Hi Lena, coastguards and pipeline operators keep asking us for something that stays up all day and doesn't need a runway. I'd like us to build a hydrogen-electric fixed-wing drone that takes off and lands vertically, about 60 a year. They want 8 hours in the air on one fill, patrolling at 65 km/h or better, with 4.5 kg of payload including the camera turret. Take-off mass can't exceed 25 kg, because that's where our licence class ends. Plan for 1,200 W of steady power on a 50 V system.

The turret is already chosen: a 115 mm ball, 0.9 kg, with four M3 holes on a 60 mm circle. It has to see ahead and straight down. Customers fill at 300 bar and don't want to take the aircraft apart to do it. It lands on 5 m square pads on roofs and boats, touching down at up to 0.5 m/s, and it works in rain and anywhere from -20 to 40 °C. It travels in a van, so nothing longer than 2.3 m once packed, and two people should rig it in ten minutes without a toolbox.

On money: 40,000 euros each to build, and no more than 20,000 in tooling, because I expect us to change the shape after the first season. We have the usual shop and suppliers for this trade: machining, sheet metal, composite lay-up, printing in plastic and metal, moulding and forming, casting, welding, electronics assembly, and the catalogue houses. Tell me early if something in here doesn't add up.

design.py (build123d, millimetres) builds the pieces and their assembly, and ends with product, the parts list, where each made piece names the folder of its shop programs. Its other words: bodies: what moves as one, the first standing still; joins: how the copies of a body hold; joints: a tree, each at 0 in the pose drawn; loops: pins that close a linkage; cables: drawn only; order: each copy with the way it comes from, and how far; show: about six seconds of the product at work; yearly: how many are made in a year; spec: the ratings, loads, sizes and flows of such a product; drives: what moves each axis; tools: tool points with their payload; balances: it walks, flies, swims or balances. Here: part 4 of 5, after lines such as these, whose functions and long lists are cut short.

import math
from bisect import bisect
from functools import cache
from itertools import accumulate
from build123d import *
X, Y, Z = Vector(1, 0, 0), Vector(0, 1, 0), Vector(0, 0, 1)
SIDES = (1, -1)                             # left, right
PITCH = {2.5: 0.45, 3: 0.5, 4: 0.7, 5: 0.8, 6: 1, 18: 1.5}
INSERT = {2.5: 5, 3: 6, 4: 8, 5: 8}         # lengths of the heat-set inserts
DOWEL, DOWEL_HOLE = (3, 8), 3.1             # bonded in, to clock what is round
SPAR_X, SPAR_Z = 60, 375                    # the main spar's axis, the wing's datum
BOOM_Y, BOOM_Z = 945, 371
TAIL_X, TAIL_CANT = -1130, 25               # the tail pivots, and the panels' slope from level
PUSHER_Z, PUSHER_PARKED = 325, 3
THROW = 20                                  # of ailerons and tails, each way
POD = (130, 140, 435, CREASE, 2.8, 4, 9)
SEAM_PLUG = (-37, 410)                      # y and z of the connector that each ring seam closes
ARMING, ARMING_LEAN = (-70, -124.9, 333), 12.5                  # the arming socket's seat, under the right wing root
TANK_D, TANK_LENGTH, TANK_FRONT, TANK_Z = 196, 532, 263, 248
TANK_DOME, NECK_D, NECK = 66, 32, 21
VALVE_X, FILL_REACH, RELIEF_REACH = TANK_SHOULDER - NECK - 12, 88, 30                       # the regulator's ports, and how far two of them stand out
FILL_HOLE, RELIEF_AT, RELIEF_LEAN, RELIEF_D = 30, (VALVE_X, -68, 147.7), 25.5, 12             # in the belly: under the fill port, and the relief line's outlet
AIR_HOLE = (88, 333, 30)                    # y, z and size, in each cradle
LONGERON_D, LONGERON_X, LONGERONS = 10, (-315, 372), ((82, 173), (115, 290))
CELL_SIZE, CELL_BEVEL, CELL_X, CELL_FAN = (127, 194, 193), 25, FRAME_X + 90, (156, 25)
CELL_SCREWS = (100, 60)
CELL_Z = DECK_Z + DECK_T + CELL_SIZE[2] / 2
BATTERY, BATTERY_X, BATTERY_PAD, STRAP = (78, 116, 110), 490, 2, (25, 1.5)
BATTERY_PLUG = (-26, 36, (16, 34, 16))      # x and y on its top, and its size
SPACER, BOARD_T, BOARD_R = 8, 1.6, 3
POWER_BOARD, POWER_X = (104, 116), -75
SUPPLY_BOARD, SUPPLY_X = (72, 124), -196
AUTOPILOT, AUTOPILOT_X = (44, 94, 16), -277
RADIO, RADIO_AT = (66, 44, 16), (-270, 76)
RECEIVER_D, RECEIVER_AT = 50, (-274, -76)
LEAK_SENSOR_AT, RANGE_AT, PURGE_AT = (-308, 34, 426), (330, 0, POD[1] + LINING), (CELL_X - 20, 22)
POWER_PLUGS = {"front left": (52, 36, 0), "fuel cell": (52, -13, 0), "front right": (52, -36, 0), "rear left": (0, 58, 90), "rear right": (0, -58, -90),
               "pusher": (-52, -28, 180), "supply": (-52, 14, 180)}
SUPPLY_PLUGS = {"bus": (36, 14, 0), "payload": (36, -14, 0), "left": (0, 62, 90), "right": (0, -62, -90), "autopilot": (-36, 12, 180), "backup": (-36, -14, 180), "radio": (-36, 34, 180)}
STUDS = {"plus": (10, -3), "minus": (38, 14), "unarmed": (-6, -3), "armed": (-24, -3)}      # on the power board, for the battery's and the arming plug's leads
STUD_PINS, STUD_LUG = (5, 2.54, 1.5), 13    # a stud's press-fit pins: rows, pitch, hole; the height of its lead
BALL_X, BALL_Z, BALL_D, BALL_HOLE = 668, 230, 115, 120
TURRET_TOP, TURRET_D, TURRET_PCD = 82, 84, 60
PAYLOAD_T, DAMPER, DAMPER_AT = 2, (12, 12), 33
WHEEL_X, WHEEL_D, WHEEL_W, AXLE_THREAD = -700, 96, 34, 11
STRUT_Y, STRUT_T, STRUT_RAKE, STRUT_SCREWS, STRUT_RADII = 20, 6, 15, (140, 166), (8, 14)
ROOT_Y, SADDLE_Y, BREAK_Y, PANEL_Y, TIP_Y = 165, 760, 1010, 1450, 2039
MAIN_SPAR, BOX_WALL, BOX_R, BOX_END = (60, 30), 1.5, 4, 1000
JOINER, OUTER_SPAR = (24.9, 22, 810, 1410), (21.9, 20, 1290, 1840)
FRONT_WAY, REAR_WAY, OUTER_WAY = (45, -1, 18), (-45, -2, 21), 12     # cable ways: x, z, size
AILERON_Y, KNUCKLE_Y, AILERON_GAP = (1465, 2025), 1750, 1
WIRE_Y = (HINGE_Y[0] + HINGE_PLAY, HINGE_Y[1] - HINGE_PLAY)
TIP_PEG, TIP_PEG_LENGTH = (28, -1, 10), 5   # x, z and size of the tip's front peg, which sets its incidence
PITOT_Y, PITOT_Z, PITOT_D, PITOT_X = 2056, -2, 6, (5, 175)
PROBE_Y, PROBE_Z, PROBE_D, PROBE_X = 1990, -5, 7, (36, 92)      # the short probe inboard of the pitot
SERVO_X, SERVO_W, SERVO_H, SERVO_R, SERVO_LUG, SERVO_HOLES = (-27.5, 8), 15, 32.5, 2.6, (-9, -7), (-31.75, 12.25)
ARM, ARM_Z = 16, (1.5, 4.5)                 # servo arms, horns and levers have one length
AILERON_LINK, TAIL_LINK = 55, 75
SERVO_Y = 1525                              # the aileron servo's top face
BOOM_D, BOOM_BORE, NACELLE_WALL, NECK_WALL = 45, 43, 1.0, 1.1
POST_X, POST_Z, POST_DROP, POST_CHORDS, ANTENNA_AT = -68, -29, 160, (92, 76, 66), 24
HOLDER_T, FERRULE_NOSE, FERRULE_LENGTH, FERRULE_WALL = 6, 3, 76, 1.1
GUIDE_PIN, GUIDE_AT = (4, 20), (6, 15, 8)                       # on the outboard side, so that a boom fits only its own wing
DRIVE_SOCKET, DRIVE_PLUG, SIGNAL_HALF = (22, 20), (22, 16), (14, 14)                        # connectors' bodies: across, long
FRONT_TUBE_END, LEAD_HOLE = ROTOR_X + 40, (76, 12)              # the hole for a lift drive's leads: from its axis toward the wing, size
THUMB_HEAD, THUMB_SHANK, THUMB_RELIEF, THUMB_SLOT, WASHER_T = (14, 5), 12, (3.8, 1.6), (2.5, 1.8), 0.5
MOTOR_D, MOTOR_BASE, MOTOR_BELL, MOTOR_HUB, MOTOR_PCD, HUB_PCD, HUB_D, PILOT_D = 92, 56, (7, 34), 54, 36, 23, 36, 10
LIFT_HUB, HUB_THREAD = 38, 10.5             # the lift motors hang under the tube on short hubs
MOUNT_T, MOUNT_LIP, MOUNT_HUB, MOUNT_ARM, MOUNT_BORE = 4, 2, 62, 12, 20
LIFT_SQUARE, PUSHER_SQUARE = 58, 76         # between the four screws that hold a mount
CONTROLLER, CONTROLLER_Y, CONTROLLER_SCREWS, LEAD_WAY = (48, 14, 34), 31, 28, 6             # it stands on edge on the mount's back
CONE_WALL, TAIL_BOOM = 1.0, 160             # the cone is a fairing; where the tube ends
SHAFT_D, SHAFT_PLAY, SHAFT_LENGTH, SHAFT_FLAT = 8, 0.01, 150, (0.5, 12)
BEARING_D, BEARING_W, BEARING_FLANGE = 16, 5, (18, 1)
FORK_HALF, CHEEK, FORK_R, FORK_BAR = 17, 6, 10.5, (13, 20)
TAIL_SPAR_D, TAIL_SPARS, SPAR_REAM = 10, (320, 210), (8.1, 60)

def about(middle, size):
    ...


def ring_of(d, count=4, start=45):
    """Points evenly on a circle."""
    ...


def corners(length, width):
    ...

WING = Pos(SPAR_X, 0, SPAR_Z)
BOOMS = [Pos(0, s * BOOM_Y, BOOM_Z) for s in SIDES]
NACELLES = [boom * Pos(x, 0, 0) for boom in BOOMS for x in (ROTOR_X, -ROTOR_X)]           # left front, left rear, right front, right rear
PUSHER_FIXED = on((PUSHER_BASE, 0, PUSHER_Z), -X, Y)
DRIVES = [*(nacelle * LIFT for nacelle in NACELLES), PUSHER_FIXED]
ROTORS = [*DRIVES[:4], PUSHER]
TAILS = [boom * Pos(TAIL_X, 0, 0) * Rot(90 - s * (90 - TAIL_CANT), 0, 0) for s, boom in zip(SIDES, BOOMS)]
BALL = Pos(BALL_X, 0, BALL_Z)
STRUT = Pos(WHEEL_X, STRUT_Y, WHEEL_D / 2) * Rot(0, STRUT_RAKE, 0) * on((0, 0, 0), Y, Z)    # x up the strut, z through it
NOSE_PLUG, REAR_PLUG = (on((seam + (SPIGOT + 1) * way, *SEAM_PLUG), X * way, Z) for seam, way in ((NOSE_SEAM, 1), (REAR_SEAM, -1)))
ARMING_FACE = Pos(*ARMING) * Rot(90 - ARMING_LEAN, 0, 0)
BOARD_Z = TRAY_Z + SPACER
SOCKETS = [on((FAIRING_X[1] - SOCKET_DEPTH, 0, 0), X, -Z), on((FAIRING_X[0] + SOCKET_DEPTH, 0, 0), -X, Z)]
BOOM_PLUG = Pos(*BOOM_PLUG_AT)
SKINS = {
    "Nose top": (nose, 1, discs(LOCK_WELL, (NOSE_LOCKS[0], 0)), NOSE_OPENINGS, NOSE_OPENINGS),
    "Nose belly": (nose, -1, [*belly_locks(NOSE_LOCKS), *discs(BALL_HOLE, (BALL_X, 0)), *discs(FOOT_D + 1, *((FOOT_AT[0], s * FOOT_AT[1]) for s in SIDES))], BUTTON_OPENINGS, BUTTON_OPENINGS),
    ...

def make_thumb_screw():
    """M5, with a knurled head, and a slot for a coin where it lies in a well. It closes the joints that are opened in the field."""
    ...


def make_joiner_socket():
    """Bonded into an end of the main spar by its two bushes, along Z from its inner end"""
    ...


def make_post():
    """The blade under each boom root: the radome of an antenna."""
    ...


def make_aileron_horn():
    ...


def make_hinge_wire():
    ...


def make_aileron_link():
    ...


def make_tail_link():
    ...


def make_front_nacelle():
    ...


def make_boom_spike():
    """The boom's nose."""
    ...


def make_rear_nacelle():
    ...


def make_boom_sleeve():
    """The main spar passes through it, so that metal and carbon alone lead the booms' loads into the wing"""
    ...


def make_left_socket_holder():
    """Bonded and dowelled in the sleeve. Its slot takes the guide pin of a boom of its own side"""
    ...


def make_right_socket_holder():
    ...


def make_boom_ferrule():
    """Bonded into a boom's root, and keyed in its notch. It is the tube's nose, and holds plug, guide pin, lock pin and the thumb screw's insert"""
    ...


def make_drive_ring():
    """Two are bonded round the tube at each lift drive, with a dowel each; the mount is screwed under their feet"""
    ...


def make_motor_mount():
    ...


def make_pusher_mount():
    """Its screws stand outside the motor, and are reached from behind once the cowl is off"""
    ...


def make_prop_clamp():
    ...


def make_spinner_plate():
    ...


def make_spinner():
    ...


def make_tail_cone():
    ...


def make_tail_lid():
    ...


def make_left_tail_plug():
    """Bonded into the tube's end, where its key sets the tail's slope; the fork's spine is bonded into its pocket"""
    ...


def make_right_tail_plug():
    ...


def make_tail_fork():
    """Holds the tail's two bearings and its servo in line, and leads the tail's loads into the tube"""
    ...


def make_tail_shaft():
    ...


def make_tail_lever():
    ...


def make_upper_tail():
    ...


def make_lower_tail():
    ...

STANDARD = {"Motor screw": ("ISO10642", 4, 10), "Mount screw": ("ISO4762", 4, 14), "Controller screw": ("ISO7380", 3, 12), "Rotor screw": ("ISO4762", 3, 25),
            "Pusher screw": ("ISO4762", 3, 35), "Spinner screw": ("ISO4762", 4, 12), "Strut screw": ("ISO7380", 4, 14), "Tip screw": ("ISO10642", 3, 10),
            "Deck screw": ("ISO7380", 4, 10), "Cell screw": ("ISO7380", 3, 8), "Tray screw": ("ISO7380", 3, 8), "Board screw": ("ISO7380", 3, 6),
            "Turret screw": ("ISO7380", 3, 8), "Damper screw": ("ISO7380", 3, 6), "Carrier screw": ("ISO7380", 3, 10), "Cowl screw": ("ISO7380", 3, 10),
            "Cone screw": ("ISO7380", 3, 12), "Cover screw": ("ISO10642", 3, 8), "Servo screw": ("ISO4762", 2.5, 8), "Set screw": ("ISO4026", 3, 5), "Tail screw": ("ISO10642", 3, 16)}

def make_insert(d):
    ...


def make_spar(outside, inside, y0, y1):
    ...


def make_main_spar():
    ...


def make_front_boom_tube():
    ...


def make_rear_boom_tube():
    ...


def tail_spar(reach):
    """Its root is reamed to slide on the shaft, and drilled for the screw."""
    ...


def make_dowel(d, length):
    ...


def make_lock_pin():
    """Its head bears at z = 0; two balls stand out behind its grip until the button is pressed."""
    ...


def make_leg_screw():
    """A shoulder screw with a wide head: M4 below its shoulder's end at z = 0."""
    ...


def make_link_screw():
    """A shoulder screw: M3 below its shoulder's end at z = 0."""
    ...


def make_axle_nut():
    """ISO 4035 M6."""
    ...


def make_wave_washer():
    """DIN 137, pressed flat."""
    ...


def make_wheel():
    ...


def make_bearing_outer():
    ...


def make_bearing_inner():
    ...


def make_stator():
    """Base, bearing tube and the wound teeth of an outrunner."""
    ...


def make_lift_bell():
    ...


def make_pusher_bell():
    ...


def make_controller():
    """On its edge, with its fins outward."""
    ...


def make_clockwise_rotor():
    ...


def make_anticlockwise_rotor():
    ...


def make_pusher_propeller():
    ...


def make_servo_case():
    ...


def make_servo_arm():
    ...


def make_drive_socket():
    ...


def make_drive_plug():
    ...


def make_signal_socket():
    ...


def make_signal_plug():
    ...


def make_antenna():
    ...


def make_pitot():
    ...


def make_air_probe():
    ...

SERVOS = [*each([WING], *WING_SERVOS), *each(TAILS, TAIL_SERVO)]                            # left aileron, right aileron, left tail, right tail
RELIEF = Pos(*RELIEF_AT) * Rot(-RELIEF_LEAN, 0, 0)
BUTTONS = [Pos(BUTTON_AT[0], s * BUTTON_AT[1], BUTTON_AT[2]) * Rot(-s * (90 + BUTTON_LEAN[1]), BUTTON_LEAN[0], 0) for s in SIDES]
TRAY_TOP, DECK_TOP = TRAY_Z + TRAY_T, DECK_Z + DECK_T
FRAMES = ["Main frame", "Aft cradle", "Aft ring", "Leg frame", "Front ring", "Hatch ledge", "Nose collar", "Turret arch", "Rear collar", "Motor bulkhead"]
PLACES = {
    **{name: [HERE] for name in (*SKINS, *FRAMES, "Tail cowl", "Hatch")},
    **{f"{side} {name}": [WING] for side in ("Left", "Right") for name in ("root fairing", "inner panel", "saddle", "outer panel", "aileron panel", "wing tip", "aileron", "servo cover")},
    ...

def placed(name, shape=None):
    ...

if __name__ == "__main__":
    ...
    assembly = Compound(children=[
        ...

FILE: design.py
        *placed("Axle nut", make_axle_nut()),  # Axle nut
        *placed("Tail wheel", make_wheel()),  # Tail wheel
        *placed("Main spar", make_main_spar()),  # Main spar
        *placed("Joiner socket", make_joiner_socket()),  # Joiner socket
        *placed("Wing joiner", make_spar(*JOINER)),  # Wing joiner
        *placed("Outer spar", make_spar(*OUTER_SPAR)),  # Outer spar
        *placed("Signal socket", make_signal_socket()),  # Signal socket
        *placed("Signal plug", make_signal_plug()),  # Signal plug
        *placed("Hinge wire", make_hinge_wire()),  # Hinge wire
        *placed("Aileron horn", make_aileron_horn()),  # Aileron horn
        *placed("Aileron link", make_aileron_link()),  # Aileron link
        *placed("Pitot", make_pitot()),  # Pitot
        *placed("Air probe", make_air_probe()),  # Air probe
        *placed("Post", make_post()),  # Post
        *placed("Antenna", make_antenna()),  # Antenna
        *placed("Boom sleeve", make_boom_sleeve()),  # Boom sleeve
        *placed("Left socket holder", make_left_socket_holder()),  # Left socket holder
        *placed("Right socket holder", make_right_socket_holder()),  # Right socket holder
        *placed("Boom ferrule", make_boom_ferrule()),  # Boom ferrule
        *placed("Drive socket", make_drive_socket()),  # Drive socket
        *placed("Drive plug", make_drive_plug()),  # Drive plug
        *placed("Guide pin", make_dowel(*GUIDE_PIN)),  # Guide pin
        *placed("Lock pin", make_lock_pin()),  # Lock pin
        *placed("Dowel", make_dowel(*DOWEL)),  # Dowel
        *placed("Front boom tube", make_front_boom_tube()),  # Front boom tube
        *placed("Rear boom tube", make_rear_boom_tube()),  # Rear boom tube
        *placed("Drive ring", make_drive_ring()),  # Drive ring
        *placed("Front nacelle", make_front_nacelle()),  # Front nacelle
        *placed("Boom spike", make_boom_spike()),  # Boom spike
        *placed("Rear nacelle", make_rear_nacelle()),  # Rear nacelle
        *placed("Motor mount", make_motor_mount()),  # Motor mount
        *placed("Pusher mount", make_pusher_mount()),  # Pusher mount
        *placed("Motor controller", make_controller()),  # Motor controller
        *placed("Lift stator", make_stator()),  # Lift stator
        *placed("Lift bell", make_lift_bell()),  # Lift bell
        *placed("Pusher stator", make_stator()),  # Pusher stator
        *placed("Pusher bell", make_pusher_bell()),  # Pusher bell
        *placed("Clockwise rotor", make_clockwise_rotor()),  # Clockwise rotor
        *placed("Anticlockwise rotor", make_anticlockwise_rotor()),  # Anticlockwise rotor
        *placed("Pusher propeller", make_pusher_propeller()),  # Pusher propeller
        *placed("Propeller clamp", make_prop_clamp()),  # Propeller clamp
        *placed("Spinner plate", make_spinner_plate()),  # Spinner plate
        *placed("Spinner", make_spinner()),  # Spinner
        *placed("Tail cone", make_tail_cone()),  # Tail cone
        *placed("Tail lid", make_tail_lid()),  # Tail lid
        *placed("Left tail plug", make_left_tail_plug()),  # Left tail plug
        *placed("Right tail plug", make_right_tail_plug()),  # Right tail plug
        *placed("Tail fork", make_tail_fork()),  # Tail fork
        *placed("Upper tail", make_upper_tail()),  # Upper tail
        *placed("Lower tail", make_lower_tail()),  # Lower tail
        *placed("Tail shaft", make_tail_shaft()),  # Tail shaft
        *placed("Tail lever", make_tail_lever()),  # Tail lever
        *placed("Tail link", make_tail_link()),  # Tail link
        *placed("Bearing outer ring", make_bearing_outer()),  # Bearing outer ring
        *placed("Bearing inner ring", make_bearing_inner()),  # Bearing inner ring
        *placed("Upper tail spar", tail_spar(TAIL_SPARS[0])),  # Upper tail spar
        *placed("Lower tail spar", tail_spar(TAIL_SPARS[1])),  # Lower tail spar
        *placed("Servo case", make_servo_case()),  # Servo case
        *placed("Servo arm", make_servo_arm()),  # Servo arm
        *placed("Link screw", make_link_screw()),  # Link screw
        *placed("Wave washer", make_wave_washer()),  # Wave washer
        *placed("Thumb screw", make_thumb_screw()),  # Thumb screw
        *placed("Insert M5", make_insert(5)),  # Insert M5
        *placed("Insert M4", make_insert(4)),  # Insert M4
        *placed("Insert M3", make_insert(3)),  # Insert M3
        *placed("Insert M2.5", make_insert(2.5)),  # Insert M2.5
        *placed("Motor screw"),  # Motor screw
        *placed("Mount screw"),  # Mount screw
        *placed("Controller screw"),  # Controller screw
        *placed("Rotor screw"),  # Rotor screw
        *placed("Pusher screw"),  # Pusher screw
        *placed("Spinner screw"),  # Spinner screw
        *placed("Leg screw", make_leg_screw()),  # Leg screw
        *placed("Strut screw"),  # Strut screw
        *placed("Deck screw"),  # Deck screw
        *placed("Cell screw"),  # Cell screw
        *placed("Tray screw"),  # Tray screw
        *placed("Board screw"),  # Board screw
        *placed("Turret screw"),  # Turret screw
        *placed("Damper screw"),  # Damper screw
        *placed("Carrier screw"),  # Carrier screw
        *placed("Cowl screw"),  # Cowl screw
        *placed("Cone screw"),  # Cone screw
        *placed("Cover screw"),  # Cover screw
        *placed("Servo screw"),  # Servo screw
        *placed("Set screw"),  # Set screw
        *placed("Tail screw"),  # Tail screw
        *placed("Tip screw"),  # Tip screw
    ])


# ==== Helpers for the product's description
def c(name, *numbers):
    """The names of a piece's copies: those numbered, or all."""
    return [f"{name}-{n}" for n in numbers or range(1, len(PLACES[name]) + 1)]


def nth(k, count):
    """The numbers of the k-th set of count copies."""
    return range(count * (k - 1) + 1, count * k + 1)


def xyz(v):
    return [round(a, 4) for a in v]


def spot(place, at=(0, 0, 0)):
    return xyz((place * Pos(*at)).position)


def heading(place, way=Z):
    return xyz((place * Pos(way)).position - place.position)


def put(copies, way=None, travel=0):
    return {"put": copies, **({"from": xyz(way), "travel": travel} if way is not None else {})}


def axial(name, *numbers, travel=45, sense=1):
    """Steps that bring copies in along their own axes; those that share a direction go together."""
    ways = {}
    for copy in c(name, *numbers):
        ways.setdefault(tuple(heading(PLACES[name][int(copy.rpartition("-")[2]) - 1], Z * sense)), []).append(copy)
    return [put(copies, way, travel) for way, copies in ways.items()]


def group(name, *steps):
    return {"group": name, "steps": [s for step in steps for s in (step if isinstance(step, list) else [step])]}


def tapped(d, points, way, depth, male=False):
    return [{"male": male, "d": d, "pitch": PITCH[d], "from": xyz(Vector(p)), "to": xyz(Vector(p) + way * depth)} for p in points]


def made(name, material, finish, **more):
    return {name: {"folder": name.lower().replace(" ", "_"), "material": material, "finish": finish, **more}}


def bought(name, what, finish, material, grams=None, **more):
    return {name: {"bought": what, "finish": finish, "material": material, **({"grams": grams} if grams else {}), **more}}


def carbon(name, outside, inside, length, finish="black plastic", worked=""):
    grams = round(CARBON * math.pi / 4 * (outside ** 2 - inside ** 2) * length)
    return bought(name, f"carbon fibre tube {outside:g} x {inside:g} x {length}{worked}", finish, "carbon fibre", grams)


CARBON = 1.55e-3                            # grams a cubic millimetre
BOX_AREA = 2 * BOX_WALL * (sum(MAIN_SPAR) - 4 * BOX_R) + math.pi * BOX_WALL * (2 * BOX_R - BOX_WALL)
PALE, DARK, BRIGHT = "#d9dad2 paint", "black plastic", "aluminium"
ALLOY, SHEET = "aluminium 6061-T6", "aluminium 5052-H32"

LIFT_MOTOR = "brushless outrunner motor 92 x 34, 100 rpm/V, 50 V 45 A peak, sealed bearings, Hall sensor"
PUSHER_MOTOR = f"{LIFT_MOTOR}, long hub"
SERVO = "waterproof servo 35.5 x 15 x 32.5, 8 V 2.5 A, 2.4 N m, steel gears, magnetic encoder, with its 16 mm arm"
TURRET = "day and thermal camera turret 115 mm, 12 V 15 W, direct-drive pan and tilt motors, encoders, slip ring, video and control by Ethernet"
BEARING = "flanged ball bearing F688-2RS, 8 x 16 x 5"
STATOR_THREADS = tapped(4, [(x, y, 0) for x, y in ring_of(MOTOR_PCD)], Z, 8)
LIFT_THREADS, PUSHER_THREADS = (tapped(3, [(x, y, hub) for x, y in ring_of(HUB_PCD)], -Z, HUB_THREAD) for hub in (LIFT_HUB, MOTOR_HUB))
HANDS = ("Left", "Right")
SINTERED = ["Tail cowl", "Hatch", "Post", "Front nacelle", "Boom spike", "Rear nacelle", "Spinner", "Tail cone", "Tail lid", "Upper tail", "Lower tail",
            *(f"{hand} {name}" for hand in HANDS for name in ("root fairing", "inner panel", "saddle", "outer panel", "aileron panel", "wing tip", "aileron", "servo cover"))]
PIECES = [
    *(made(name, "ASA", PALE) for name in SKINS),
    *(made(name, "PA12", PALE) for name in SINTERED),
    *(made(name, "PA12", "#d9dad2 plastic") for name in (*FRAMES, "Joiner socket", "Boom ferrule", *(f"{hand} {name}" for hand in HANDS for name in ("socket holder", "tail plug")))),
    made("Belly foot", "PA12", "black paint"),
    made("Front frame", "plywood", "birch"),
    *(made(name, SHEET, BRIGHT) for name in ("Power deck", "Avionics tray", "Turret carrier", "Payload plate", "Tank retainer")),
    *(made(name, ALLOY, BRIGHT) for name in ("Aileron link", "Tail link", "Spinner plate")),
    made("Power board", "FR4", "green plastic"),
    made("Supply board", "FR4", "green plastic"),
    made("Leg bow", "aluminium 7075-T6", PALE),
    made("Tail strut", ALLOY, PALE, threads=tapped(6, [(0, 0, 0)], Z, STRUT_T)),
    made("Thumb screw", "stainless steel 303", "blackened steel", threads=tapped(5, [(0, 0, -THUMB_RELIEF[1])], -Z, THUMB_SHANK - THUMB_RELIEF[1], male=True)),
    *(made(name, ALLOY, "dark grey anodised aluminium") for name in ("Boom sleeve", "Drive ring")),
    made("Motor mount", ALLOY, BRIGHT, threads=tapped(4, [(x, y, -MOUNT_T) for x, y in corners(LIFT_SQUARE, LIFT_SQUARE)], Z, MOUNT_T + MOUNT_LIP)),
    made("Pusher mount", ALLOY, BRIGHT),
    made("Propeller clamp", ALLOY, "black anodised aluminium"),
    made("Aileron horn", ALLOY, BRIGHT),
    made("Hinge wire", "stainless steel 304", "stainless steel"),
    made("Tail fork", ALLOY, BRIGHT),
    made("Tail shaft", "aluminium 7075-T6", BRIGHT),
    made("Tail lever", ALLOY, BRIGHT),
    bought("Main spar", f"carbon fibre box tube {MAIN_SPAR[0]} x {MAIN_SPAR[1]} x {BOX_WALL} x {2 * BOX_END}, half its plies at 45 degrees", DARK, "carbon fibre", round(CARBON * BOX_AREA * 2 * BOX_END)),
    *(carbon(name, d, inside, y1 - y0) for name, (d, inside, y0, y1) in (("Wing joiner", JOINER), ("Outer spar", OUTER_SPAR))),
    carbon("Longeron", LONGERON_D, LONGERON_D - 2, LONGERON_X[1] - LONGERON_X[0]),
    *(carbon(name, BOOM_D, BOOM_BORE, round(abs(end - socket.position.X)) - FERRULE_NOSE, PALE, ", notched and drilled")
      for name, socket, end in zip(("Front boom tube", "Rear boom tube"), SOCKETS, (FRONT_TUBE_END, TAIL_X + TAIL_BOOM))),
    *(carbon(name, TAIL_SPAR_D, SHAFT_D, reach - FORK_HALF - BEARING_FLANGE[1], worked=f", one end reamed {SPAR_REAM[0]} and cross-drilled")
      for name, reach in zip(("Upper tail spar", "Lower tail spar"), TAIL_SPARS)),
    bought("Hydrogen cylinder", "hydrogen cylinder 12 L 300 bar, 196 x 532, aluminium liner in carbon wrap, M18 x 1.5 neck, filled", "#26282c plastic", "carbon fibre", 3600,
           threads=tapped(18, [(0, 0, -NECK)], Z, NECK)),
    bought("Regulator", "hydrogen regulator 300 to 0.7 bar, with fill port, pressure sensors, a normally closed 12 V valve, and quick couplings for a 6 mm feed hose and for the vent hose of its relief valves", BRIGHT, ALLOY, 350,
           threads=tapped(18, [(0, 0, 0)], Z, 16, male=True)),
    bought("Fuel cell", "air-cooled fuel cell module 50 V 1200 W, with fan, purge valve, reverse-blocking output converter and a hybrid controller that limits the battery's charge to 7 A", "dark grey plastic", "PA6-GF30", 2100,
           threads=tapped(3, [(x, y, -CELL_SIZE[2] / 2) for x, y in corners(*CELL_SCREWS)], Z, 8)),
    bought("Battery", "lithium polymer battery 12S 44.4 V 7 Ah 35C, with 250 A fuse and plug, and a protection board with balancing, thermistor, two-way current sensor, remote switch and CAN", "#24509a plastic", "PVC", 2000),
    bought("Battery pad", "self-adhesive non-slip sponge rubber pad 50 x 112 x 2", "black rubber", "foam", 3),
    bought("Battery strap", "hook-and-loop strap 25 mm", "black fabric", "fabric", 12),
    bought("Cradle pad", "self-adhesive sponge rubber strip 10 x 4", "black rubber", "foam", 6),
    bought("Tank bumper", "self-adhesive sponge rubber bumper 30 x 9", "black rubber", "foam", 3),
    bought("Grommet", "rubber grommet 24 x 28", "black rubber", "rubber", 2),
    bought("Fill cap", "blind rubber grommet 30", "#d9dad2 rubber", "rubber", 3),
    bought("Relief outlet", "push-in bulkhead union for an 8 mm hose", BRIGHT, ALLOY, 4),
    bought("Hatch gasket", "self-adhesive closed-cell EPDM sponge strip 5 x 5, grade 2A0, 7 kPa at 25%", "black rubber", "foam", 2),
    bought("Vent membrane", "self-adhesive water-repellent vent membrane 13, acrylic copolymer on nylon cloth", "white plastic", "PA6", 0.1),
    bought("Leg pad", "rubber washer 14 x 5 x 3, 70 Shore A", "black rubber", "rubber", 0.5),
    bought("Push button", "sealed push button 12 mm, 24 V 0.1 A", DARK, "PA6", 4),
    bought("Autopilot", "autopilot 12 V 4 W, with inertial sensors, barometer, two separate supply inputs, 14 PWM outputs, two terminated CAN ports, on a damping pad", "#e8701a plastic", "ABS", 75),
    bought("Radio", "command and video radio 12 V 8 W, Ethernet and serial, two antenna ports", "dark grey paint", ALLOY, 70),
    bought("Satellite receiver", "dual-band satellite receiver and compass with antenna, for corrections from a fixed or moving base, CAN, 5 V 1 W", DARK, "ABS", 35),
    bought("Leak sensor", "hydrogen leak sensor, CAN, 5 V 0.3 W", DARK, "ABS", 10),
    bought("Range sensor", "laser range sensor, CAN, 5 V 0.7 W", DARK, "ABS", 20),
    bought("Pitot", "pitot-static probe 6 x 170 with air data sensor, CAN, 8 V 0.3 W", "blackened steel", ALLOY, 20),
    bought("Air probe", "air temperature and humidity probe 7 x 56, 3.3 V", DARK, "ABS", 4),
    bought("Antenna", "sleeve dipole antenna 10 x 135", DARK, "ABS", 15),
    *(bought(name, "anti-spark arming connector with its loop key, 60 V 180 A, 300 A for 10 s", finish, "PA6", 24) for name, finish in (("Arming socket", DARK), ("Arming plug", PALE))),
    *(bought(name, "keyed blind-mate connector, two 60 A and six signal contacts, floating 0.6 mm", "yellow plastic", "PA6", 11) for name in ("Drive socket", "Drive plug")),
    *(bought(name, "keyed blind-mate connector, twelve 3 A contacts, floating 0.6 mm", "yellow plastic", "PA6", 3) for name in ("Signal socket", "Signal plug")),
    bought("Turret base", TURRET, "dark grey paint", ALLOY, 220, threads=tapped(3, [(x, y, TURRET_TOP) for x, y in ring_of(TURRET_PCD, start=0)], -Z, 8)),
    bought("Turret yoke", TURRET, "#7d7468 paint", ALLOY, 230),
    bought("Turret ball", TURRET, "#7d7468 paint", ALLOY, 450),
    bought("Damper", "fail-safe vibration damper 12 x 12, interlocking ends, both tapped M3", "black rubber", "rubber", 3, threads=tapped(3, [(0, 0, 0)], Z, 5) + tapped(3, [(0, 0, DAMPER[1])], -Z, 5)),
    bought("Tail wheel", "aircraft wheel 96 x 34, foam rubber tyre on a nylon hub, 8 mm bore", "black rubber", "PA6", 70),
    bought("Wheel axle", "shoulder screw ISO 7379 8 x 40, M6", "blackened steel", "stainless steel 304", threads=tapped(6, [(0, 0, 0)], -Z, AXLE_THREAD, male=True)),
    bought("Link screw", "shoulder screw 4 x 2.4, M3", "stainless steel", "stainless steel 304", threads=tapped(3, [(0, 0, 0)], -Z, 3, male=True)),
    bought("Leg screw", "wide-head shoulder screw 5 x 10, M4", "stainless steel", "stainless steel 304", threads=tapped(4, [(0, 0, 0)], -Z, 7, male=True)),
    bought("Lock pin", "self-locking ball lock pin 5 x 10, with push button", "stainless steel", "stainless steel 304", 8),
    bought("Lift stator", LIFT_MOTOR, "copper", "copper", 235, threads=STATOR_THREADS),
    bought("Lift bell", LIFT_MOTOR, "black anodised aluminium", ALLOY, 145, threads=LIFT_THREADS),
    bought("Pusher stator", PUSHER_MOTOR, "copper", "copper", 235, threads=STATOR_THREADS),
    bought("Pusher bell", PUSHER_MOTOR, "black anodised aluminium", ALLOY, 155, threads=PUSHER_THREADS),
    bought("Motor controller", "sealed brushless motor controller 60 V 60 A, PWM, with braking, propeller parking and keyed plugs", "#b02020 paint", ALLOY, 65,
           threads=tapped(3, [(x, 0, 0) for x in about(0, CONTROLLER_SCREWS)], Z, 8)),
    bought("Clockwise rotor", "carbon propeller 32 x 11 inch, right-hand", "#25262a plastic", "carbon fibre", 105),
    bought("Anticlockwise rotor", "carbon propeller 32 x 11 inch, left-hand", "#25262a plastic", "carbon fibre", 105),
    bought("Pusher propeller", "carbon propeller 22 x 21 inch", PALE, "carbon fibre", 90),
    bought("Servo case", SERVO, "#b02020 paint", ALLOY, 38),
    bought("Servo arm", SERVO, BRIGHT, ALLOY, 4, threads=tapped(3, [(0, ARM, ARM_Z[0])], Z, ARM_Z[1] - ARM_Z[0])),
    bought("Bearing outer ring", BEARING, "steel", "stainless steel 420", 3),
    bought("Bearing inner ring", BEARING, "steel", "stainless steel 420", 1.5),
    {"Stand-off": {"bought": f"STANDOFF M3x{SPACER}"}, "Clinch nut": {"bought": "CLINCH M3"}},
    {name: {"bought": f"ISO2338 {d}x{length}", "finish": "stainless steel"} for name, (d, length) in (("Dowel", DOWEL), ("Guide pin", GUIDE_PIN))},
    {"Axle nut": {"bought": "ISO4035 M6", "finish": "stainless steel"}, "Wave washer": {"bought": "DIN137 M5", "finish": "blackened steel"}},
    {f"Insert M{d}": {"bought": f"INSERT M{d}x{length}"} for d, length in INSERT.items()},
    {name: {"bought": f"{standard} M{d}x{length}", "finish": "stainless steel"} for name, (standard, d, length) in STANDARD.items()},
]

ROTOR_NAMES = ("left front rotor", "left rear rotor", "right front rotor", "right rear rotor", "pusher")
ROTOR_BLADES = ("Clockwise rotor-1", "Anticlockwise rotor-1", "Anticlockwise rotor-2", "Clockwise rotor-2", "Pusher propeller-1")
ROTOR_SENSE = (1, -1, -1, 1, 1)
MOTORS = [*([f"Lift stator-{k}", f"Lift bell-{k}"] for k in range(1, 5)), ["Pusher stator-1", "Pusher bell-1"]]
SURFACES = ("left aileron", "right aileron", "left tail", "right tail")
BODIES = {"airframe": ["Main frame-1"], "tail wheel": c("Tail wheel"), "camera pan": c("Turret yoke"), "camera tilt": c("Turret ball")}
JOINTS = [{"name": "tail wheel", "type": "hinge", "on": "airframe", "moves": "tail wheel", "at": [WHEEL_X, 0, WHEEL_D / 2], "axis": [0, 1, 0]},
          {"name": "camera pan", "type": "hinge", "on": "airframe", "moves": "camera pan", "at": spot(BALL, (0, 0, 65)), "axis": [0, 0, 1]},
          {"name": "camera tilt", "type": "hinge", "on": "camera pan", "moves": "camera tilt", "at": spot(BALL), "axis": [0, -1, 0], "range": [-90, 20]}]
DRIVEN = [{"joint": "camera pan", "by": ["Turret base-1", "Turret yoke-1"], "rated": 0.12, "peak": 0.2, "speed": 120},
          {"joint": "camera tilt", "by": ["Turret yoke-1", "Turret ball-1"], "rated": 0.12, "peak": 0.2, "speed": 120}]
LOOPS = []
# Hover at 25 kg takes 2.0 N m at 2,700 rpm of each lift rotor; cruise at 27 m/s takes at most 2.1 N m of the pusher, at 3,000 rpm or more
for k, (name, place) in enumerate(zip(ROTOR_NAMES, ROTORS), 1):
    fittings = c("Rotor screw", *nth(k, 4)) if k < 5 else [*c("Pusher screw"), "Spinner plate-1", "Spinner-1", "Spinner screw-1"]
    BODIES[name] = [MOTORS[k - 1][1], ROTOR_BLADES[k - 1], f"Propeller clamp-{k}", *fittings]
    JOINTS.append({"name": name, "type": "hinge", "on": "airframe", "moves": name, "at": spot(place, (0, 0, 14)), "axis": heading(place, Z * ROTOR_SENSE[k - 1])})
    DRIVEN.append({"joint": name, "by": MOTORS[k - 1], "rated": 2.4, "peak": 4.2, "speed": 25200})
for k, name in enumerate(SURFACES, 1):
    if k < 3:
        pivot, turning = PLACES["Hinge wire"][k - 1] * Pos(0, 0, KNUCKLE_Y - WIRE_Y[0]), [f"{HANDS[k - 1]} aileron-1", f"Aileron horn-{k}"]
    else:
        pivot = PLACES["Tail shaft"][k - 3]
        turning = [f"{n}-{k - 2}" for n in ("Tail shaft", "Tail lever", "Set screw", "Upper tail", "Lower tail", "Upper tail spar", "Lower tail spar")]
        turning += c("Bearing inner ring", *nth(k - 2, 2)) + c("Tail screw", *nth(k - 2, 2))
    axis, pins = heading(pivot), PLACES["Link screw"][2 * k - 2:2 * k]
    BODIES |= {name: [*turning, f"Link screw-{2 * k}"], f"{name} servo": [f"Servo arm-{k}", f"Link screw-{2 * k - 1}"], f"{name} link": [f"Aileron link-{k}" if k < 3 else f"Tail link-{k - 2}"]}
    JOINTS += [{"name": name, "type": "hinge", "on": "airframe", "moves": name, "at": spot(pivot), "axis": axis, "range": [-THROW, THROW]},
               {"name": f"{name} servo", "type": "hinge", "on": "airframe", "moves": f"{name} servo", "at": spot(SERVOS[k - 1]), "axis": axis},
               {"name": f"{name} link", "type": "hinge", "on": name, "moves": f"{name} link", "at": spot(pins[1], (0, 0, 1.2)), "axis": axis}]
    LOOPS.append({"between": [f"{name} link", f"{name} servo"], "at": spot(pins[0], (0, 0, 1.2)), "axis": axis})
    DRIVEN.append({"joint": name, "by": [f"Servo case-{k}", f"Servo arm-{k}"], "rated": 1.2, "peak": 2.4, "speed": 400})


def joined(kind, host, *copies):
    return [[copy, host, kind] for copy in copies]


# "press": inserts are knurled and set hot, stand-offs and nuts clinch into their sheet, and grommets hold by their lips
# "snap": a lock pin's balls stand out behind the ferrule's wall
# "glue": pads, autopilot, radio, receiver and sensors sit on adhesive tape, from which they can be peeled
# Thumb screws have wave washers and a nylon patch; every other screw is set with thread-locking compound, which isn't listed
RIBBING = ("Front ring", "Front frame", "Main frame", "Aft cradle", "Aft ring")
JOINS = [
    *(join for frame in RIBBING for join in joined("glue", f"{frame}-1", "Middle belly-1", *c("Longeron"), "Middle top-1")),
    *joined("glue", "Leg frame-1", "Middle belly-1", *c("Longeron", 1, 2)),
    ["Signal socket-3", "Front ring-1", "glue"], ["Signal plug-3", "Nose collar-1", "glue"], ["Drive socket-5", "Aft ring-1", "glue"], ["Drive plug-5", "Rear collar-1", "glue"],
    *joined("glue", "Middle top-1", "Middle belly-1", "Hatch ledge-1", "Arming socket-1", "Left root fairing-1", "Right root fairing-1"),
    *joined("glue", "Nose top-1", "Nose belly-1", "Nose collar-1", "Turret arch-1"), *joined("glue", "Nose belly-1", "Nose collar-1", *c("Push button")),
    *joined("glue", "Nose collar-1", *c("Belly foot")), ["Hatch gasket-1", "Hatch ledge-1", "glue"], ["Vent membrane-1", "Hatch-1", "glue"],
    *joined("glue", "Rear top-1", "Rear belly-1", "Rear collar-1", "Motor bulkhead-1"), *joined("glue", "Rear belly-1", "Rear collar-1", "Motor bulkhead-1"),
    *joined("glue", "Main frame-1", "Main spar-1", "Cradle pad-1"), *joined("glue", "Main spar-1", *c("Joiner socket")), *joined("glue", "Aft cradle-1", "Cradle pad-2"),
    *joined("glue", "Aft ring-1", "Leak sensor-1"), *joined("glue", "Middle belly-1", "Range sensor-1", "Relief outlet-1"), *joined("press", "Middle belly-1", "Fill cap-1"),
    *joined("glue", "Front frame-1", "Tank bumper-1"),
    *joined("press", "Front frame-1", *c("Grommet")),
    *joined("glue", "Avionics tray-1", "Autopilot-1", "Radio-1", "Satellite receiver-1"),
    *joined("press", "Avionics tray-1", *c("Stand-off")),
    *joined("press", "Turret carrier-1", *c("Clinch nut")),
    *joined("glue", "Power deck-1", "Battery pad-1"),
    *joined("tie", "Battery-1", "Battery strap-1"),
    *joined("press", "Front ring-1", *c("Insert M5", 1, 2, 3), *c("Insert M4", 5, 6)),
    *joined("press", "Aft ring-1", *c("Insert M5", 4, 5, 6, 8, 9)),
    *joined("press", "Hatch ledge-1", "Insert M5-7"),
    *joined("press", "Leg frame-1", *c("Insert M4", 1, 2, 3, 4)),
    *joined("press", "Main frame-1", *c("Insert M3", 1, 2)),
    *joined("press", "Motor bulkhead-1", *c("Insert M4", *range(7, 13)), *c("Insert M3", 3, 4)),
    ["Pitot-1", "Left wing tip-1", "glue"], ["Air probe-1", "Left aileron panel-1", "glue"],
]
for k, hand in enumerate(HANDS, 1):
    inner, saddle, outer, panel = (f"{hand} {name}-1" for name in ("inner panel", "saddle", "outer panel", "aileron panel"))
    fore, aft = nth(k, 2)
    JOINS += [
        *joined("glue", f"{hand} root fairing-1", "Main spar-1", inner), *joined("glue", "Main spar-1", inner, saddle, f"Boom sleeve-{k}"),
        *joined("glue", saddle, f"Boom sleeve-{k}", f"Post-{k}", f"Signal socket-{k}"),
        *joined("glue", f"Post-{k}", f"Antenna-{k}"),
        *joined("glue", outer, f"Wing joiner-{k}", f"Signal plug-{k}", panel),
        *joined("glue", f"Outer spar-{k}", f"Wing joiner-{k}", panel),
        *joined("glue", f"{hand} aileron-1", f"Aileron horn-{k}"),
        *joined("press", outer, f"Insert M5-{9 + k}"), *joined("press", panel, *c("Insert M3", *nth(k + 2, 2))), *joined("press", f"{hand} servo cover-1", *c("Insert M2.5", fore, aft)),
        *joined("press", f"{hand} wing tip-1", f"Insert M3-{8 + k}"),
        *joined("glue", f"Front nacelle-{k}", f"Boom spike-{k}"),
        *joined("glue", f"{hand} tail plug-1", f"Rear boom tube-{k}", f"Tail fork-{k}"),
        *joined("glue", f"Tail fork-{k}", *c("Bearing outer ring", fore, aft)),
        *joined("glue", f"Upper tail-{k}", f"Upper tail spar-{k}"), *joined("glue", f"Lower tail-{k}", f"Lower tail spar-{k}"),
    ]
    for end, n, holder in zip(("Front", "Rear"), (fore, aft), c(f"{hand} socket holder")):
        ferrule, rings = f"Boom ferrule-{n}", c("Drive ring", *nth(n, 2))
        JOINS += [
            *joined("glue", holder, f"Boom sleeve-{k}", f"Drive socket-{n}", f"Dowel-{n}"),
            *joined("glue", ferrule, f"{end} boom tube-{k}", f"Drive plug-{n}", f"Guide pin-{n}"), *joined("press", ferrule, f"Insert M5-{11 + n}"), *joined("snap", ferrule, f"Lock pin-{n}"),
            *joined("glue", f"{end} boom tube-{k}", f"{end} nacelle-{k}", *rings), *joined("glue", f"{end} nacelle-{k}", *rings),
            *([dowel, ring, "glue"] for dowel, ring in zip(c("Dowel", *nth(n + 2, 2)), rings)),
        ]


def locks(*numbers, travel=20):
    return [*axial("Wave washer", *numbers, travel=travel), *axial("Thumb screw", *numbers, travel=travel)]


def drive_steps(k):
    """Mount, controller and motor."""
    return group(f"drive {k}", put(c("Motor mount", k) if k < 5 else c("Pusher mount")), axial("Motor controller", k), axial("Controller screw", *nth(k, 2)),
                 put(MOTORS[k - 1], heading(DRIVES[k - 1]), 20), axial("Motor screw", *nth(k, 4)))


def boom_steps(k, end, n):
    """A tube with its ferrule, and the nacelle that slides over its far end."""
    out = X * SIDES[end == "Rear"]
    return [put(c(f"{end} boom tube", k)),
            group(f"ferrule {n}", put(c("Boom ferrule", n)), axial("Insert M5", 11 + n, travel=12), axial("Drive plug", n, travel=60, sense=-1), axial("Guide pin", n, travel=12, sense=-1)),
            put([f"@ferrule {n}"], -out, FERRULE_LENGTH + 10),
            group(f"nacelle {n}", put(c(f"{end} nacelle", k)), put(c("Drive ring", *nth(n, 2)), -Z, 90)), put([f"@nacelle {n}"], out, 220 if end == "Front" else 540),
            *axial("Dowel", *nth(n + 2, 2), travel=30, sense=-1)]


def lift_steps(k):
    return [put([f"@drive {k}"], -Z, 90), *axial("Mount screw", *nth(k, 4), travel=90), put([ROTOR_BLADES[k - 1]], -Z, 30), *axial("Propeller clamp", k), *axial("Rotor screw", *nth(k, 4))]


def side_groups(k):
    """What is built aside for the left (1) or the right (2) wing."""
    hand, out, tail = HANDS[k - 1], Y * SIDES[k - 1], TAILS[k - 1]
    fore, aft = nth(k, 2)
    up, along = Vector(heading(tail)), Vector(heading(tail, Y))
    return [
        group(f"post {k}", put(c("Post", k)), axial("Antenna", k, travel=150)),
        *(group(f"holder {n}", put([holder]), axial("Drive socket", n, travel=30)) for n, holder in zip((fore, aft), c(f"{hand} socket holder"))),
        group(f"sleeve {k}", put(c("Boom sleeve", k)), put([f"@holder {fore}"], X, 90), put([f"@holder {aft}"], -X, 90), axial("Dowel", fore, aft, travel=12, sense=-1)),
        group(f"saddle {k}", put(c(f"{hand} saddle")), put([f"@sleeve {k}"], X, 340), axial("Signal socket", k), put([f"@post {k}"], -Z, 20)),
        drive_steps(fore), drive_steps(aft),
        group(f"front boom {k}", boom_steps(k, "Front", fore), put(c("Boom spike", k), X, 20), lift_steps(fore)),
        group(f"tail drive {k}", put(c("Tail fork", k)), [put(c("Bearing outer ring", n) + c("Bearing inner ring", n), along * s, 15) for n, s in zip((fore, aft), SIDES)],
              put(c("Tail lever", k), up, 40), put(c("Tail shaft", k), along, SHAFT_LENGTH), axial("Set screw", k),
              put([f"Servo case-{k + 2}", f"Servo arm-{k + 2}"], along, 40), axial("Servo screw", *nth(k + 2, 2)), put(c("Tail link", k), up, 30), axial("Link screw", *nth(k + 2, 2))),
        group(f"upper tail {k}", put(c("Upper tail", k)), put(c("Upper tail spar", k), -along, TAIL_SPARS[0] + 10)),
        group(f"lower tail {k}", put(c("Lower tail", k)), put(c("Lower tail spar", k), along, TAIL_SPARS[1] + 10)),
        group(f"rear boom {k}", boom_steps(k, "Rear", aft), lift_steps(aft), put(c(f"{hand} tail plug"), -X, 50), put([f"@tail drive {k}"], -X, 50),
              put(c("Tail cone", k), -up, 50), put(c("Tail lid", k), up, 50), axial("Cone screw", *nth(k, 4)),
              put([f"@upper tail {k}"], along, 120), put([f"@lower tail {k}"], -along, 120), axial("Tail screw", fore, aft, travel=20)),
        group(f"tip {k}", put(c(f"{hand} wing tip")), axial("Insert M3", 8 + k, travel=12), axial("Pitot", travel=60) if k == 1 else []),
        group(f"aileron {k}", put(c(f"{hand} aileron")), put(c("Aileron horn", k), -Z, 30)),
        group(f"aileron servo {k}", put(c(f"{hand} servo cover")), axial("Insert M2.5", fore, aft, travel=12), put([f"Servo case-{k}", f"Servo arm-{k}"], Z, 40), axial("Servo screw", fore, aft)),
        group(f"outer wing {k}", put(c(f"{hand} outer panel")), axial("Insert M5", 9 + k), axial("Signal plug", k, sense=-1), put(c("Wing joiner", k), -out, 420), put(c("Outer spar", k), out, 180),
              put(c(f"{hand} aileron panel"), out, 420), axial("Insert M3", *nth(k + 2, 2)), put([f"@aileron {k}"], -X, 100), put(c("Hinge wire", k), out, 600), put([f"@tip {k}"], out, 25),
              axial("Tip screw", k, travel=15), axial("Air probe", travel=30) if k == 1 else [],
              put([f"@aileron servo {k}"], -Z, 40), axial("Cover screw", fore, aft), axial("Aileron link", k, travel=10), axial("Link screw", fore, aft, travel=12)),
    ]


def both_sides(steps):
    return [step for k, s in enumerate(SIDES, 1) for step in steps(k, Y * s)]


ORDER = [
    # The pod and the centre wing are bonded up
    put(c("Main frame")), *axial("Insert M3", 1, 2), put(c("Cradle pad", 1), X, 30), put(c("Longeron"), X, 400),
    group("aft cradle", put(c("Aft cradle")), put(c("Cradle pad", 2), X, 30)), put(["@aft cradle"], -X, 210),
    group("aft ring", put(c("Aft ring")), axial("Insert M5", 4, 5, 6, 8, 9), axial("Leak sensor", travel=20), axial("Drive socket", 5)), put(["@aft ring"], -X, 40),
    group("leg frame", put(c("Leg frame")), axial("Insert M4", 1, 2, 3, 4)), put(["@leg frame"], X, 260),
    group("front frame", put(c("Front frame")), axial("Tank bumper"), axial("Grommet")), put(["@front frame"], X, 120),
    group("front ring", put(c("Front ring")), axial("Insert M5", 1, 2, 3), axial("Insert M4", 5, 6), axial("Signal socket", 3)), put(["@front ring"], X, 40),
    group("belly", put(c("Middle belly")), axial("Range sensor", travel=20), axial("Relief outlet", travel=20, sense=-1)), put(["@belly"], -Z, 180),
    group("top", put(c("Hatch ledge")), axial("Insert M5", 7), axial("Hatch gasket"), put(c("Middle top"), Z, 140)), put(["@top"], Z, 140), *axial("Arming socket"),
    group("spar", put(c("Main spar")), axial("Joiner socket", travel=200)), put(["@spar"], Y, 1200), *both_sides(lambda k, out: [put(c(f"{HANDS[k - 1]} root fairing"), out, 950)]),
    *side_groups(1), *side_groups(2),
    *both_sides(lambda k, out: [put(c(f"{HANDS[k - 1]} inner panel"), out, 860), put([f"@saddle {k}"], out, 260)]),
    *axial("Leg pad", 1, 3, 5, 7, travel=10), put(c("Leg bow"), -Z, 20), *axial("Leg pad", 2, 4, 6, 8, travel=10), *axial("Leg screw"),
    # Avionics and power
    group("avionics", put(c("Avionics tray")), axial("Stand-off", sense=-1), put(c("Power board") + c("Supply board"), Z, 20), axial("Board screw"),
          put(c("Autopilot") + c("Radio") + c("Satellite receiver"), Z, 20)), put(["@avionics"], -X, 450), *axial("Tray screw", travel=90),
    group("power deck", put(c("Power deck")), axial("Battery pad"), axial("Fuel cell"), axial("Cell screw")), put(["@power deck"], X, 250), *axial("Deck screw"),
    put(c("Battery"), Z, 30), {"put": c("Battery strap"), "in_place": "tied"},
    # Nose and tail of the pod
    group("turret", put(c("Turret base") + c("Turret yoke") + c("Turret ball"))),
    group("payload plate", put(c("Payload plate")), axial("Damper"), axial("Damper screw", 1, 2, 3, 4), put(["@turret"], -Z, 20), axial("Turret screw")),
    group("payload", put(c("Turret carrier")), axial("Clinch nut", travel=8), put(["@payload plate"], -Z, 20), axial("Damper screw", 5, 6, 7, 8)),
    group("nose", put(c("Nose collar")), axial("Signal plug", 3), put(c("Nose belly"), -Z, 180), group("nose top", put(c("Turret arch")), put(c("Nose top"), Z, 120)), put(["@nose top"], Z, 140),
          axial("Belly foot", travel=15, sense=-1), axial("Push button", travel=20), put(["@payload"], -Z, 220), axial("Carrier screw", travel=70)),
    drive_steps(5),
    group("bulkhead", put(c("Motor bulkhead")), axial("Insert M4", *range(7, 13)), axial("Insert M3", 3, 4)),
    group("rear", put(c("Rear belly")), put(c("Rear collar"), Z, 180), axial("Drive plug", 5), put(["@bulkhead"], Z, 160), put(c("Rear top"), Z, 140), put(c("Tail strut"), heading(STRUT, -X), 90), axial("Strut screw"),
          put(c("Tail wheel"), -Y, 40), axial("Wheel axle", travel=60), axial("Axle nut", travel=10), put(["@drive 5"], -X, 40), axial("Mount screw", *nth(5, 4), travel=70), put(c("Tail cowl"), -X, 140), axial("Cowl screw"),
          axial("Spinner plate"), axial("Pusher propeller"), axial("Propeller clamp", 5), axial("Pusher screw"), axial("Spinner", travel=60), axial("Spinner screw", travel=100)),
    group("tank", put(c("Hydrogen cylinder")), axial("Tank retainer"), axial("Regulator", sense=-1)),
    group("hatch", put(c("Hatch")), axial("Vent membrane")),
    # In the field, by hand and with a coin. The cylinder is filled in place, through the belly; to change it, the pod is laid on a trestle
    *both_sides(lambda k, out: [put([f"@front boom {k}"], X, 100), put([f"@rear boom {k}"], -X, 100), *axial("Lock pin", *nth(k, 2), travel=20), *locks(*(9 + n for n in nth(k, 2))),
                                put([f"@outer wing {k}"], out, 220), *locks(13 + k)]),
    put(["@tank"], -X, 650), *locks(8, 9), put(["@rear"], -X, 100), put(["@nose"], X, 180), put(["@hatch"], Z, 50), *locks(1, 2, 3, 4, 5, 6, 7, travel=25),
    *axial("Fill cap", travel=10, sense=-1), *axial("Arming plug", travel=20),
]


def cable(d, finish, *corners):
    """A run through these corners, each rounded to a little over three diameters."""
    points = [Vector(p) for p in corners]
    ways = [(b - a).normalized() for a, b in zip(points, points[1:])]
    through = [(points[0], ways[0])]
    for corner, come, go in zip(points[1:], ways, ways[1:]):
        cut = max(3.1 * d * math.tan(math.radians(come.get_angle(go)) / 2), 2)
        through += [(corner - come * cut, come), (corner + go * cut, go)]
    return {"d": d, "finish": finish, "through": [["airframe", xyz(p), xyz(way)] for p, way in (*through, (points[-1], ways[-1]))]}


def plug(name, out=0):
    """A point on the line that leaves a board's plug."""
    middle, (x, y, angle) = (POWER_X, POWER_PLUGS[name]) if name in POWER_PLUGS else (SUPPLY_X, SUPPLY_PLUGS[name])
    return spot(Pos(middle + x, y, BOARD_Z + BOARD_T + 4) * Rot(0, 0, angle), (out, 0, 0))


def stud(name):
    """Where a lead leaves a stud of the power board."""
    return POWER_X + STUDS[name][0], STUDS[name][1], BOARD_Z + BOARD_T + STUD_LUG


def within(place, *points):
    return [spot(place, p) for p in points]


POWER, SIGNAL, DATA, COAX, HOSE = "red rubber", "black rubber", "green rubber", "grey rubber", "blue plastic"
OVER = 400                                  # the height at which cables cross the spar and the fuel cell
CELL_TOP, CELL_BACK, BATTERY_TOP = CELL_Z + CELL_SIZE[2] / 2, CELL_X - CELL_SIZE[0] / 2, DECK_TOP + BATTERY_PAD + BATTERY[2]
BATTERY_AT = (BATTERY_X + BATTERY_PLUG[0], BATTERY_PLUG[1], BATTERY_TOP + BATTERY_PLUG[2][2])
PILOT_TOP, PILOT_FRONT = TRAY_TOP + AUTOPILOT[2], AUTOPILOT_X + AUTOPILOT[0] / 2
RADIO_FRONT, RADIO_Z = RADIO_AT[0] + RADIO[0] / 2, TRAY_TOP + RADIO[2] / 2
PAIR = 5                                    # two 12 AWG leads, side by side


def lift_lead(k):
    """From a boom's plug through the tube's side to the k-th controller, with slack to lower the drive out of its well."""
    s, (reach, _) = SIDES[(k - 1) % 2], LEAD_HOLE
    plug_back = spot(PLACES["Drive plug"][k - 1], (0, 0, DRIVE_PLUG[1]))
    run = [(-340, 0, 5 * s), (-295, -4, -14 * s), (-250, -4, 14 * s), (-205, -4, -14 * s), (-160, -4, 14 * s), (-reach - 24, 0, 0), (-reach + 17, -38, 0), (-CONTROLLER[0] / 2, -CONTROLLER_Y - 2, 0)]
    return cable(PAIR, POWER, plug_back, *within(NACELLES[k - 1], *((s * x, y, z) for x, y, z in run)))


def wing_cables(k):
    """Everything that runs out along the left (1) or the right (2) wing."""
    s, side, boom = SIDES[k - 1], HANDS[k - 1].lower(), BOOMS[k - 1]
    sided = lambda *points: [(x, s * y, z) for x, y, z in points]
    (fx, fz), (rx, rz) = ((SPAR_X + way[0], SPAR_Z + way[1]) for way in (FRONT_WAY, REAR_WAY))
    (front_x, _, front_z), (rear_x, _, rear_z) = (spot(boom * socket * BOOM_PLUG, (0, 0, -DRIVE_SOCKET[1])) for socket in SOCKETS)
    antenna_x, outer_y = POST_X + ANTENNA_AT, BREAK_Y - SIGNAL_HALF[1]
    # Each has its own place in the rear way, and then steps aside to the sleeve's window
    along = lambda x, z: sided((rx + x, 145, rz + z), (rx + x, BOOM_Y - 66, rz + z), (rx + x - 13, BOOM_Y - 32, rz + z))
    to_boom = lambda x, z, y: [*along(x, z), *sided((rx + x - 13, BOOM_Y + y, rear_z + z / 2), (rear_x, BOOM_Y + y, rear_z + z / 2))]
    to_wing = lambda x, z: [*along(x, z), *sided((rx + x - 13, BOOM_Y + 24, rz + z), (rx + x / 3, BOOM_Y + 40, rz + z / 3), (rx + x / 3, outer_y, rz + z / 3))]
    pilot = lambda x: sided((x, 40, PILOT_TOP), (x, 40, 394), (-200, 72 - (x - PILOT_FRONT) / 2, 394))
    coax = [(-215, 66, RADIO_Z + 6), (-205, 80, 384), (-150, 100, 370)] if s > 0 else [(-222, 60, RADIO_Z + 2), (-218, 56, 402), (-200, -60, 402), (-150, -100, 370)]
    return [
        cable(PAIR, POWER, plug(f"front {side}"), plug(f"front {side}", 14), *sided((24, 54, OVER), (fx, 58, OVER), (fx, 108, fz + 2), (fx, 140, fz), (fx, BOOM_Y - 70, fz),
                                                                                    (fx - 2, BOOM_Y - 32, front_z), (fx - 2, BOOM_Y, front_z), (front_x, BOOM_Y, front_z))),
        cable(PAIR, POWER, plug(f"rear {side}"), plug(f"rear {side}", 16), *sided((rx - 2, 92, rz)), *to_boom(5, 0, 0)),
        cable(3, SIGNAL, plug(side), plug(side, 24), *sided((-130, 93, 381), (-18, 97, 380)), *to_boom(-1, 6, 5)),
        cable(3, SIGNAL, plug(side), plug(side, 30), *sided((-130, 98, 377), (-22, 101, 376)), *to_wing(-6, 3)),
        cable(3, SIGNAL, *pilot(PILOT_FRONT - 4), *sided((-130, 90, 386), (-26, 104, 372)), *to_wing(-6, -2)),
        cable(3, SIGNAL, *pilot(PILOT_FRONT - 10), *sided((-130, 94, 385), (-20, 104, 368)), *to_boom(-2, -6, -5)),
        cable(2.5, COAX, (RADIO_FRONT, 63 + 3 * s, RADIO_Z + 2), *coax, *sided((-12, 101, 366)), *along(3, -7),
              *sided((rx - 10, BOOM_Y, rz - 12), (antenna_x, BOOM_Y, rz - 12), (antenna_x, BOOM_Y, BOOM_Z + POST_Z + 5))),
        cable(3, SIGNAL, *within(boom, (rear_x, s * 6, -8), (-20, s * 6, -8), (22, s * 4, -17), (SPAR_X + 32, s * 4, -17), (front_x - 17, s * 4, 4), (front_x, s * 4, 4))),
        lift_lead(2 * k - 1), lift_lead(2 * k),
        cable(3, SIGNAL, spot(PLACES["Drive plug"][2 * k - 1], (0, 6, DRIVE_PLUG[1])), *within(boom, (-170, 6, -5), (-230, 12, 0), (-800, 12, 0)),
              *within(TAILS[k - 1], (230, -16.3, 0), (TAIL_LINK - SERVO_X[0], -16.3, 0))),
        cable(3.5, SIGNAL, *sided((rx + 1.5, BREAK_Y + SIGNAL_HALF[1], rz), (rx + 1.5, SERVO_Y - SERVO_H, rz))),
    ]


# Supply rails
#   Bus, 44 to 50 V: the battery (245 A, fused at 250 A, 6 AWG) and the fuel cell (24 A, fused at 30 A) meet on the power board.
#     The battery's own board measures its current both ways and its heat, and tells the cell's hybrid controller, which charges it with 7 A at most.
#     The button on the nose's left side switches the battery, and with it the whole aircraft; the one on the right starts the fuel cell.
#   Motor bus: the same, through the arming plug (180 A, 8 AWG), whose removal cuts all five drives; 60 A in hover, 225 A if all five peak together.
#   8 V left and 8 V right, 5 A each, from the supply board: aileron and tail servo of that side, and the pitot on the left.
#   12 V, 5 A: autopilot and radio. A second 12 V, 5 A: the fused payload outlet, and the autopilot's second input. 5 V, 1.5 A, from the autopilot: its sensors.
#     Each of the four converters has a fuse of its own. A lead fits only its own kind of rail: four ways for 8 V, two for the first 12 V, three for the second.
# Loads
#   Each lift motor (45 A peak) with its Hall sensor: the 60 A controller on its mount, by a 60 A fuse, a 12 AWG pair and a PWM line of its own, through its boom's plug.
#   Pusher (45 A peak): likewise, through the connector in the rear seam.
#   Each servo with its encoder: 8 V from the supply board and a PWM line of its own from the autopilot, through the rear boom's or the outer wing's plug.
#   Turret motors, encoders and cameras: the payload plug, and Ethernet to the radio, through the connector in the nose seam and the turret's own slip ring.
#   Fuel cell's fan and purge valve, the regulator's valve and pressure sensors: the fuel cell's controller, which the autopilot shuts off on a leak.
#   First CAN line: receiver, autopilot, pitot with the air probe. Second: leak sensor, autopilot, range sensor, fuel cell, battery. Each ends in 120 ohms; neither moves a drive.
#   The radio: the autopilot's serial port. The two antennas in the posts: the radio.
# A drive's pair of leads with its PWM line, or a supply with its signal wires, is drawn as one round cable
CABLES = [
    *(cable(8.5, POWER, stud(name), (18, y - 8, OVER), (140, y, OVER), (BATTERY_AT[0], y, OVER), (BATTERY_AT[0], y, BATTERY_AT[2])) for name, y in zip(("plus", "minus"), about(BATTERY_AT[1], 9))),
    cable(3, SIGNAL, (BATTERY_AT[0], -10, BATTERY_TOP), (BATTERY_AT[0], -10, 392), (CELL_X + 58, -10, 392), (CELL_X + 58, -10, CELL_TOP)),

    cable(PAIR, POWER, plug("fuel cell"), plug("fuel cell", 14), (24, -30, OVER), (140, -43, OVER), (CELL_X - 29, -43, OVER), (CELL_X - 29, -43, CELL_TOP)),
    *(cable(7, POWER, stud(name), (x - 26 + ARMING[0], -76, stud(name)[2] + 3), *within(ARMING_FACE, (x, 0, -47), (x, 0, -20))) for name, x in zip(("armed", "unarmed"), about(0, 14))),
    cable(PAIR, POWER, plug("pusher"), plug("pusher", 12), (-170, -44, 398), (-250, -48, 412), *within(REAR_PLUG, (2, 0, -52), (2, 0, -DRIVE_SOCKET[1]))),
    cable(PAIR, POWER, *within(REAR_PLUG, (2, 0, DRIVE_PLUG[1]), (2, 0, 56)), (-640, CONTROLLER_Y, PUSHER_Z),
          *within(PUSHER_FIXED, (CONTROLLER_Y, 0, -50), (18, CONTROLLER_Y - CONTROLLER[1] / 2, -30))),
    cable(4, POWER, plug("supply"), plug("bus")),
    *(cable(3, SIGNAL, plug(name), (PILOT_FRONT, *plug(name)[1:])) for name in ("autopilot", "backup")),
    cable(3, SIGNAL, plug("radio"), plug("radio", 12), (plug("radio", 12)[0], RADIO_AT[1] - RADIO[1] / 2, RADIO_Z + 4)),
    cable(3, SIGNAL, (AUTOPILOT_X - 9, 31, PILOT_TOP), (AUTOPILOT_X - 9, 31, 392), (AUTOPILOT_X - 9, RADIO_AT[1], 392), (AUTOPILOT_X - 9, RADIO_AT[1], TRAY_TOP + RADIO[2])),
    cable(3, SIGNAL, (AUTOPILOT_X, -AUTOPILOT[1] / 2, RADIO_Z - 3), (AUTOPILOT_X, RECEIVER_AT[1] + RECEIVER_D / 2 - 1, RADIO_Z - 3)),
    cable(3, SIGNAL, (AUTOPILOT_X - 18, 40, PILOT_TOP), (AUTOPILOT_X - 18, 40, 392), (LEAK_SENSOR_AT[0], 38, 402), (LEAK_SENSOR_AT[0], 38, LEAK_SENSOR_AT[2] - 11)),
    cable(3, SIGNAL, (AUTOPILOT_X - 9, -34, PILOT_TOP), (AUTOPILOT_X - 9, -34, SEAM_PLUG[1] - 6), (REAR_PLUG.position.X + DRIVE_SOCKET[1], -34, SEAM_PLUG[1] - 6)),
    cable(3, SIGNAL, (AUTOPILOT_X + 9, -31, PILOT_TOP), (AUTOPILOT_X + 9, -31, OVER + 2), (20, -40, OVER + 4), (140, -36, OVER - 7), (CELL_X - 58, -36, OVER - 7), (CELL_X - 58, -36, CELL_TOP)),
    cable(3, SIGNAL, (RANGE_AT[0] - 20, 0, 154), *((CELL_BACK - 12, y, z) for y, z in ((0, 154), (-72.5, 162), (-72.5, 195), (-88, 230), (-88, 345), (-58, 392))),
          (CELL_X - 29, -58, 392), (CELL_X - 29, -58, CELL_TOP)),
    # Through the nose seam: the payload's supply, its video, and the two buttons
    cable(3, SIGNAL, plug("payload"), plug("payload", 12), (-128, -14, OVER - 2), (20, -20, OVER + 3), (140, -29, OVER + 1), (CELL_BACK, -29, OVER + 1),
          *within(NOSE_PLUG, (-1, -2.5, -45), (-1, -2.5, -SIGNAL_HALF[1]))),
    cable(4, DATA, (RADIO_FRONT - 8, 70, TRAY_TOP + RADIO[2]), (RADIO_FRONT - 8, 70, OVER + 6), (-170, -22, OVER + 5), (20, -26, OVER + 4), (140, -35, OVER + 7), (CELL_BACK, -35, OVER + 7),
          *within(NOSE_PLUG, (2, 1, -45), (2, 1, -SIGNAL_HALF[1]))),
    cable(2.5, SIGNAL, (CELL_X - 29, -33, CELL_TOP), (CELL_X - 29, -33, 390), *within(NOSE_PLUG, (-2.5, 1.5, -42), (-2.5, 1.5, -SIGNAL_HALF[1]))),
    cable(5, DATA, *within(NOSE_PLUG, (1.5, 0, SIGNAL_HALF[1]), (1.5, 0, 120)), (BALL_X, 0, 362), (BALL_X, 0, BALL_Z + TURRET_TOP)),
    *(cable(2.5, SIGNAL, *within(button, (0, 0, -16), (0, 0, -26)), (480, s * 90, 350), *within(NOSE_PLUG, (-3, -s * 1.5, 50), (-3, -s * 1.5, SIGNAL_HALF[1]))) for s, button in zip(SIDES, BUTTONS)),
    *(cable(4, SIGNAL, *within(drive, (0, CONTROLLER_Y + 1.5, -MOUNT_T), (0, CONTROLLER_Y + 1.5, 11))) for drive in DRIVES),
    *wing_cables(1), *wing_cables(2),
    cable(2.5, SIGNAL, *within(WING, (REAR_WAY[0] - 2.5, BREAK_Y + 14, -2), (REAR_WAY[0] - 2.5, PANEL_Y + 10, -2), (-50, PANEL_Y + 30, 6), (-50, 1538, 6), (REAR_WAY[0], 1558, -2),
                               (REAR_WAY[0], PITOT_Y, PITOT_Z), (PITOT_X[0], PITOT_Y, PITOT_Z))),
    cable(2, SIGNAL, *within(WING, (PITOT_X[0] + 3, PITOT_Y - PITOT_D / 2, PITOT_Z), (PITOT_X[0] + 3, TIP_Y + 7, TIP_PEG[1]), *((TIP_PEG[0], TIP_Y + y, TIP_PEG[1]) for y in (6, -10)),
                             (TIP_PEG[0], PROBE_Y, PROBE_Z), (PROBE_X[0], PROBE_Y, PROBE_Z))),
    # Hydrogen at 0.7 bar, the lead of the regulator's valve and sensors, and the lines that take purge and relief gas overboard
    cable(6, HOSE, (VALVE_X, 38, TANK_Z), (VALVE_X, 66, TANK_Z), (VALVE_X, *AIR_HOLE[:2]), (CELL_BACK - 10, *AIR_HOLE[:2])),
    cable(3, SIGNAL, (VALVE_X, 0, TANK_Z + 46), (VALVE_X, 0, TANK_Z + 66), (VALVE_X + 12, 83, 340), (CELL_BACK, 83, 340)),
    cable(6, HOSE, (*PURGE_AT, DECK_TOP), (*PURGE_AT, POD[1])),
    cable(8, HOSE, (VALVE_X, -RELIEF_REACH, TANK_Z), (VALVE_X, -RELIEF_REACH - 36, TANK_Z), *within(RELIEF, (0, 0, RELIEF_D + 22), (0, 0, RELIEF_D))),
]

LIFTING = ROTOR_NAMES[:4]
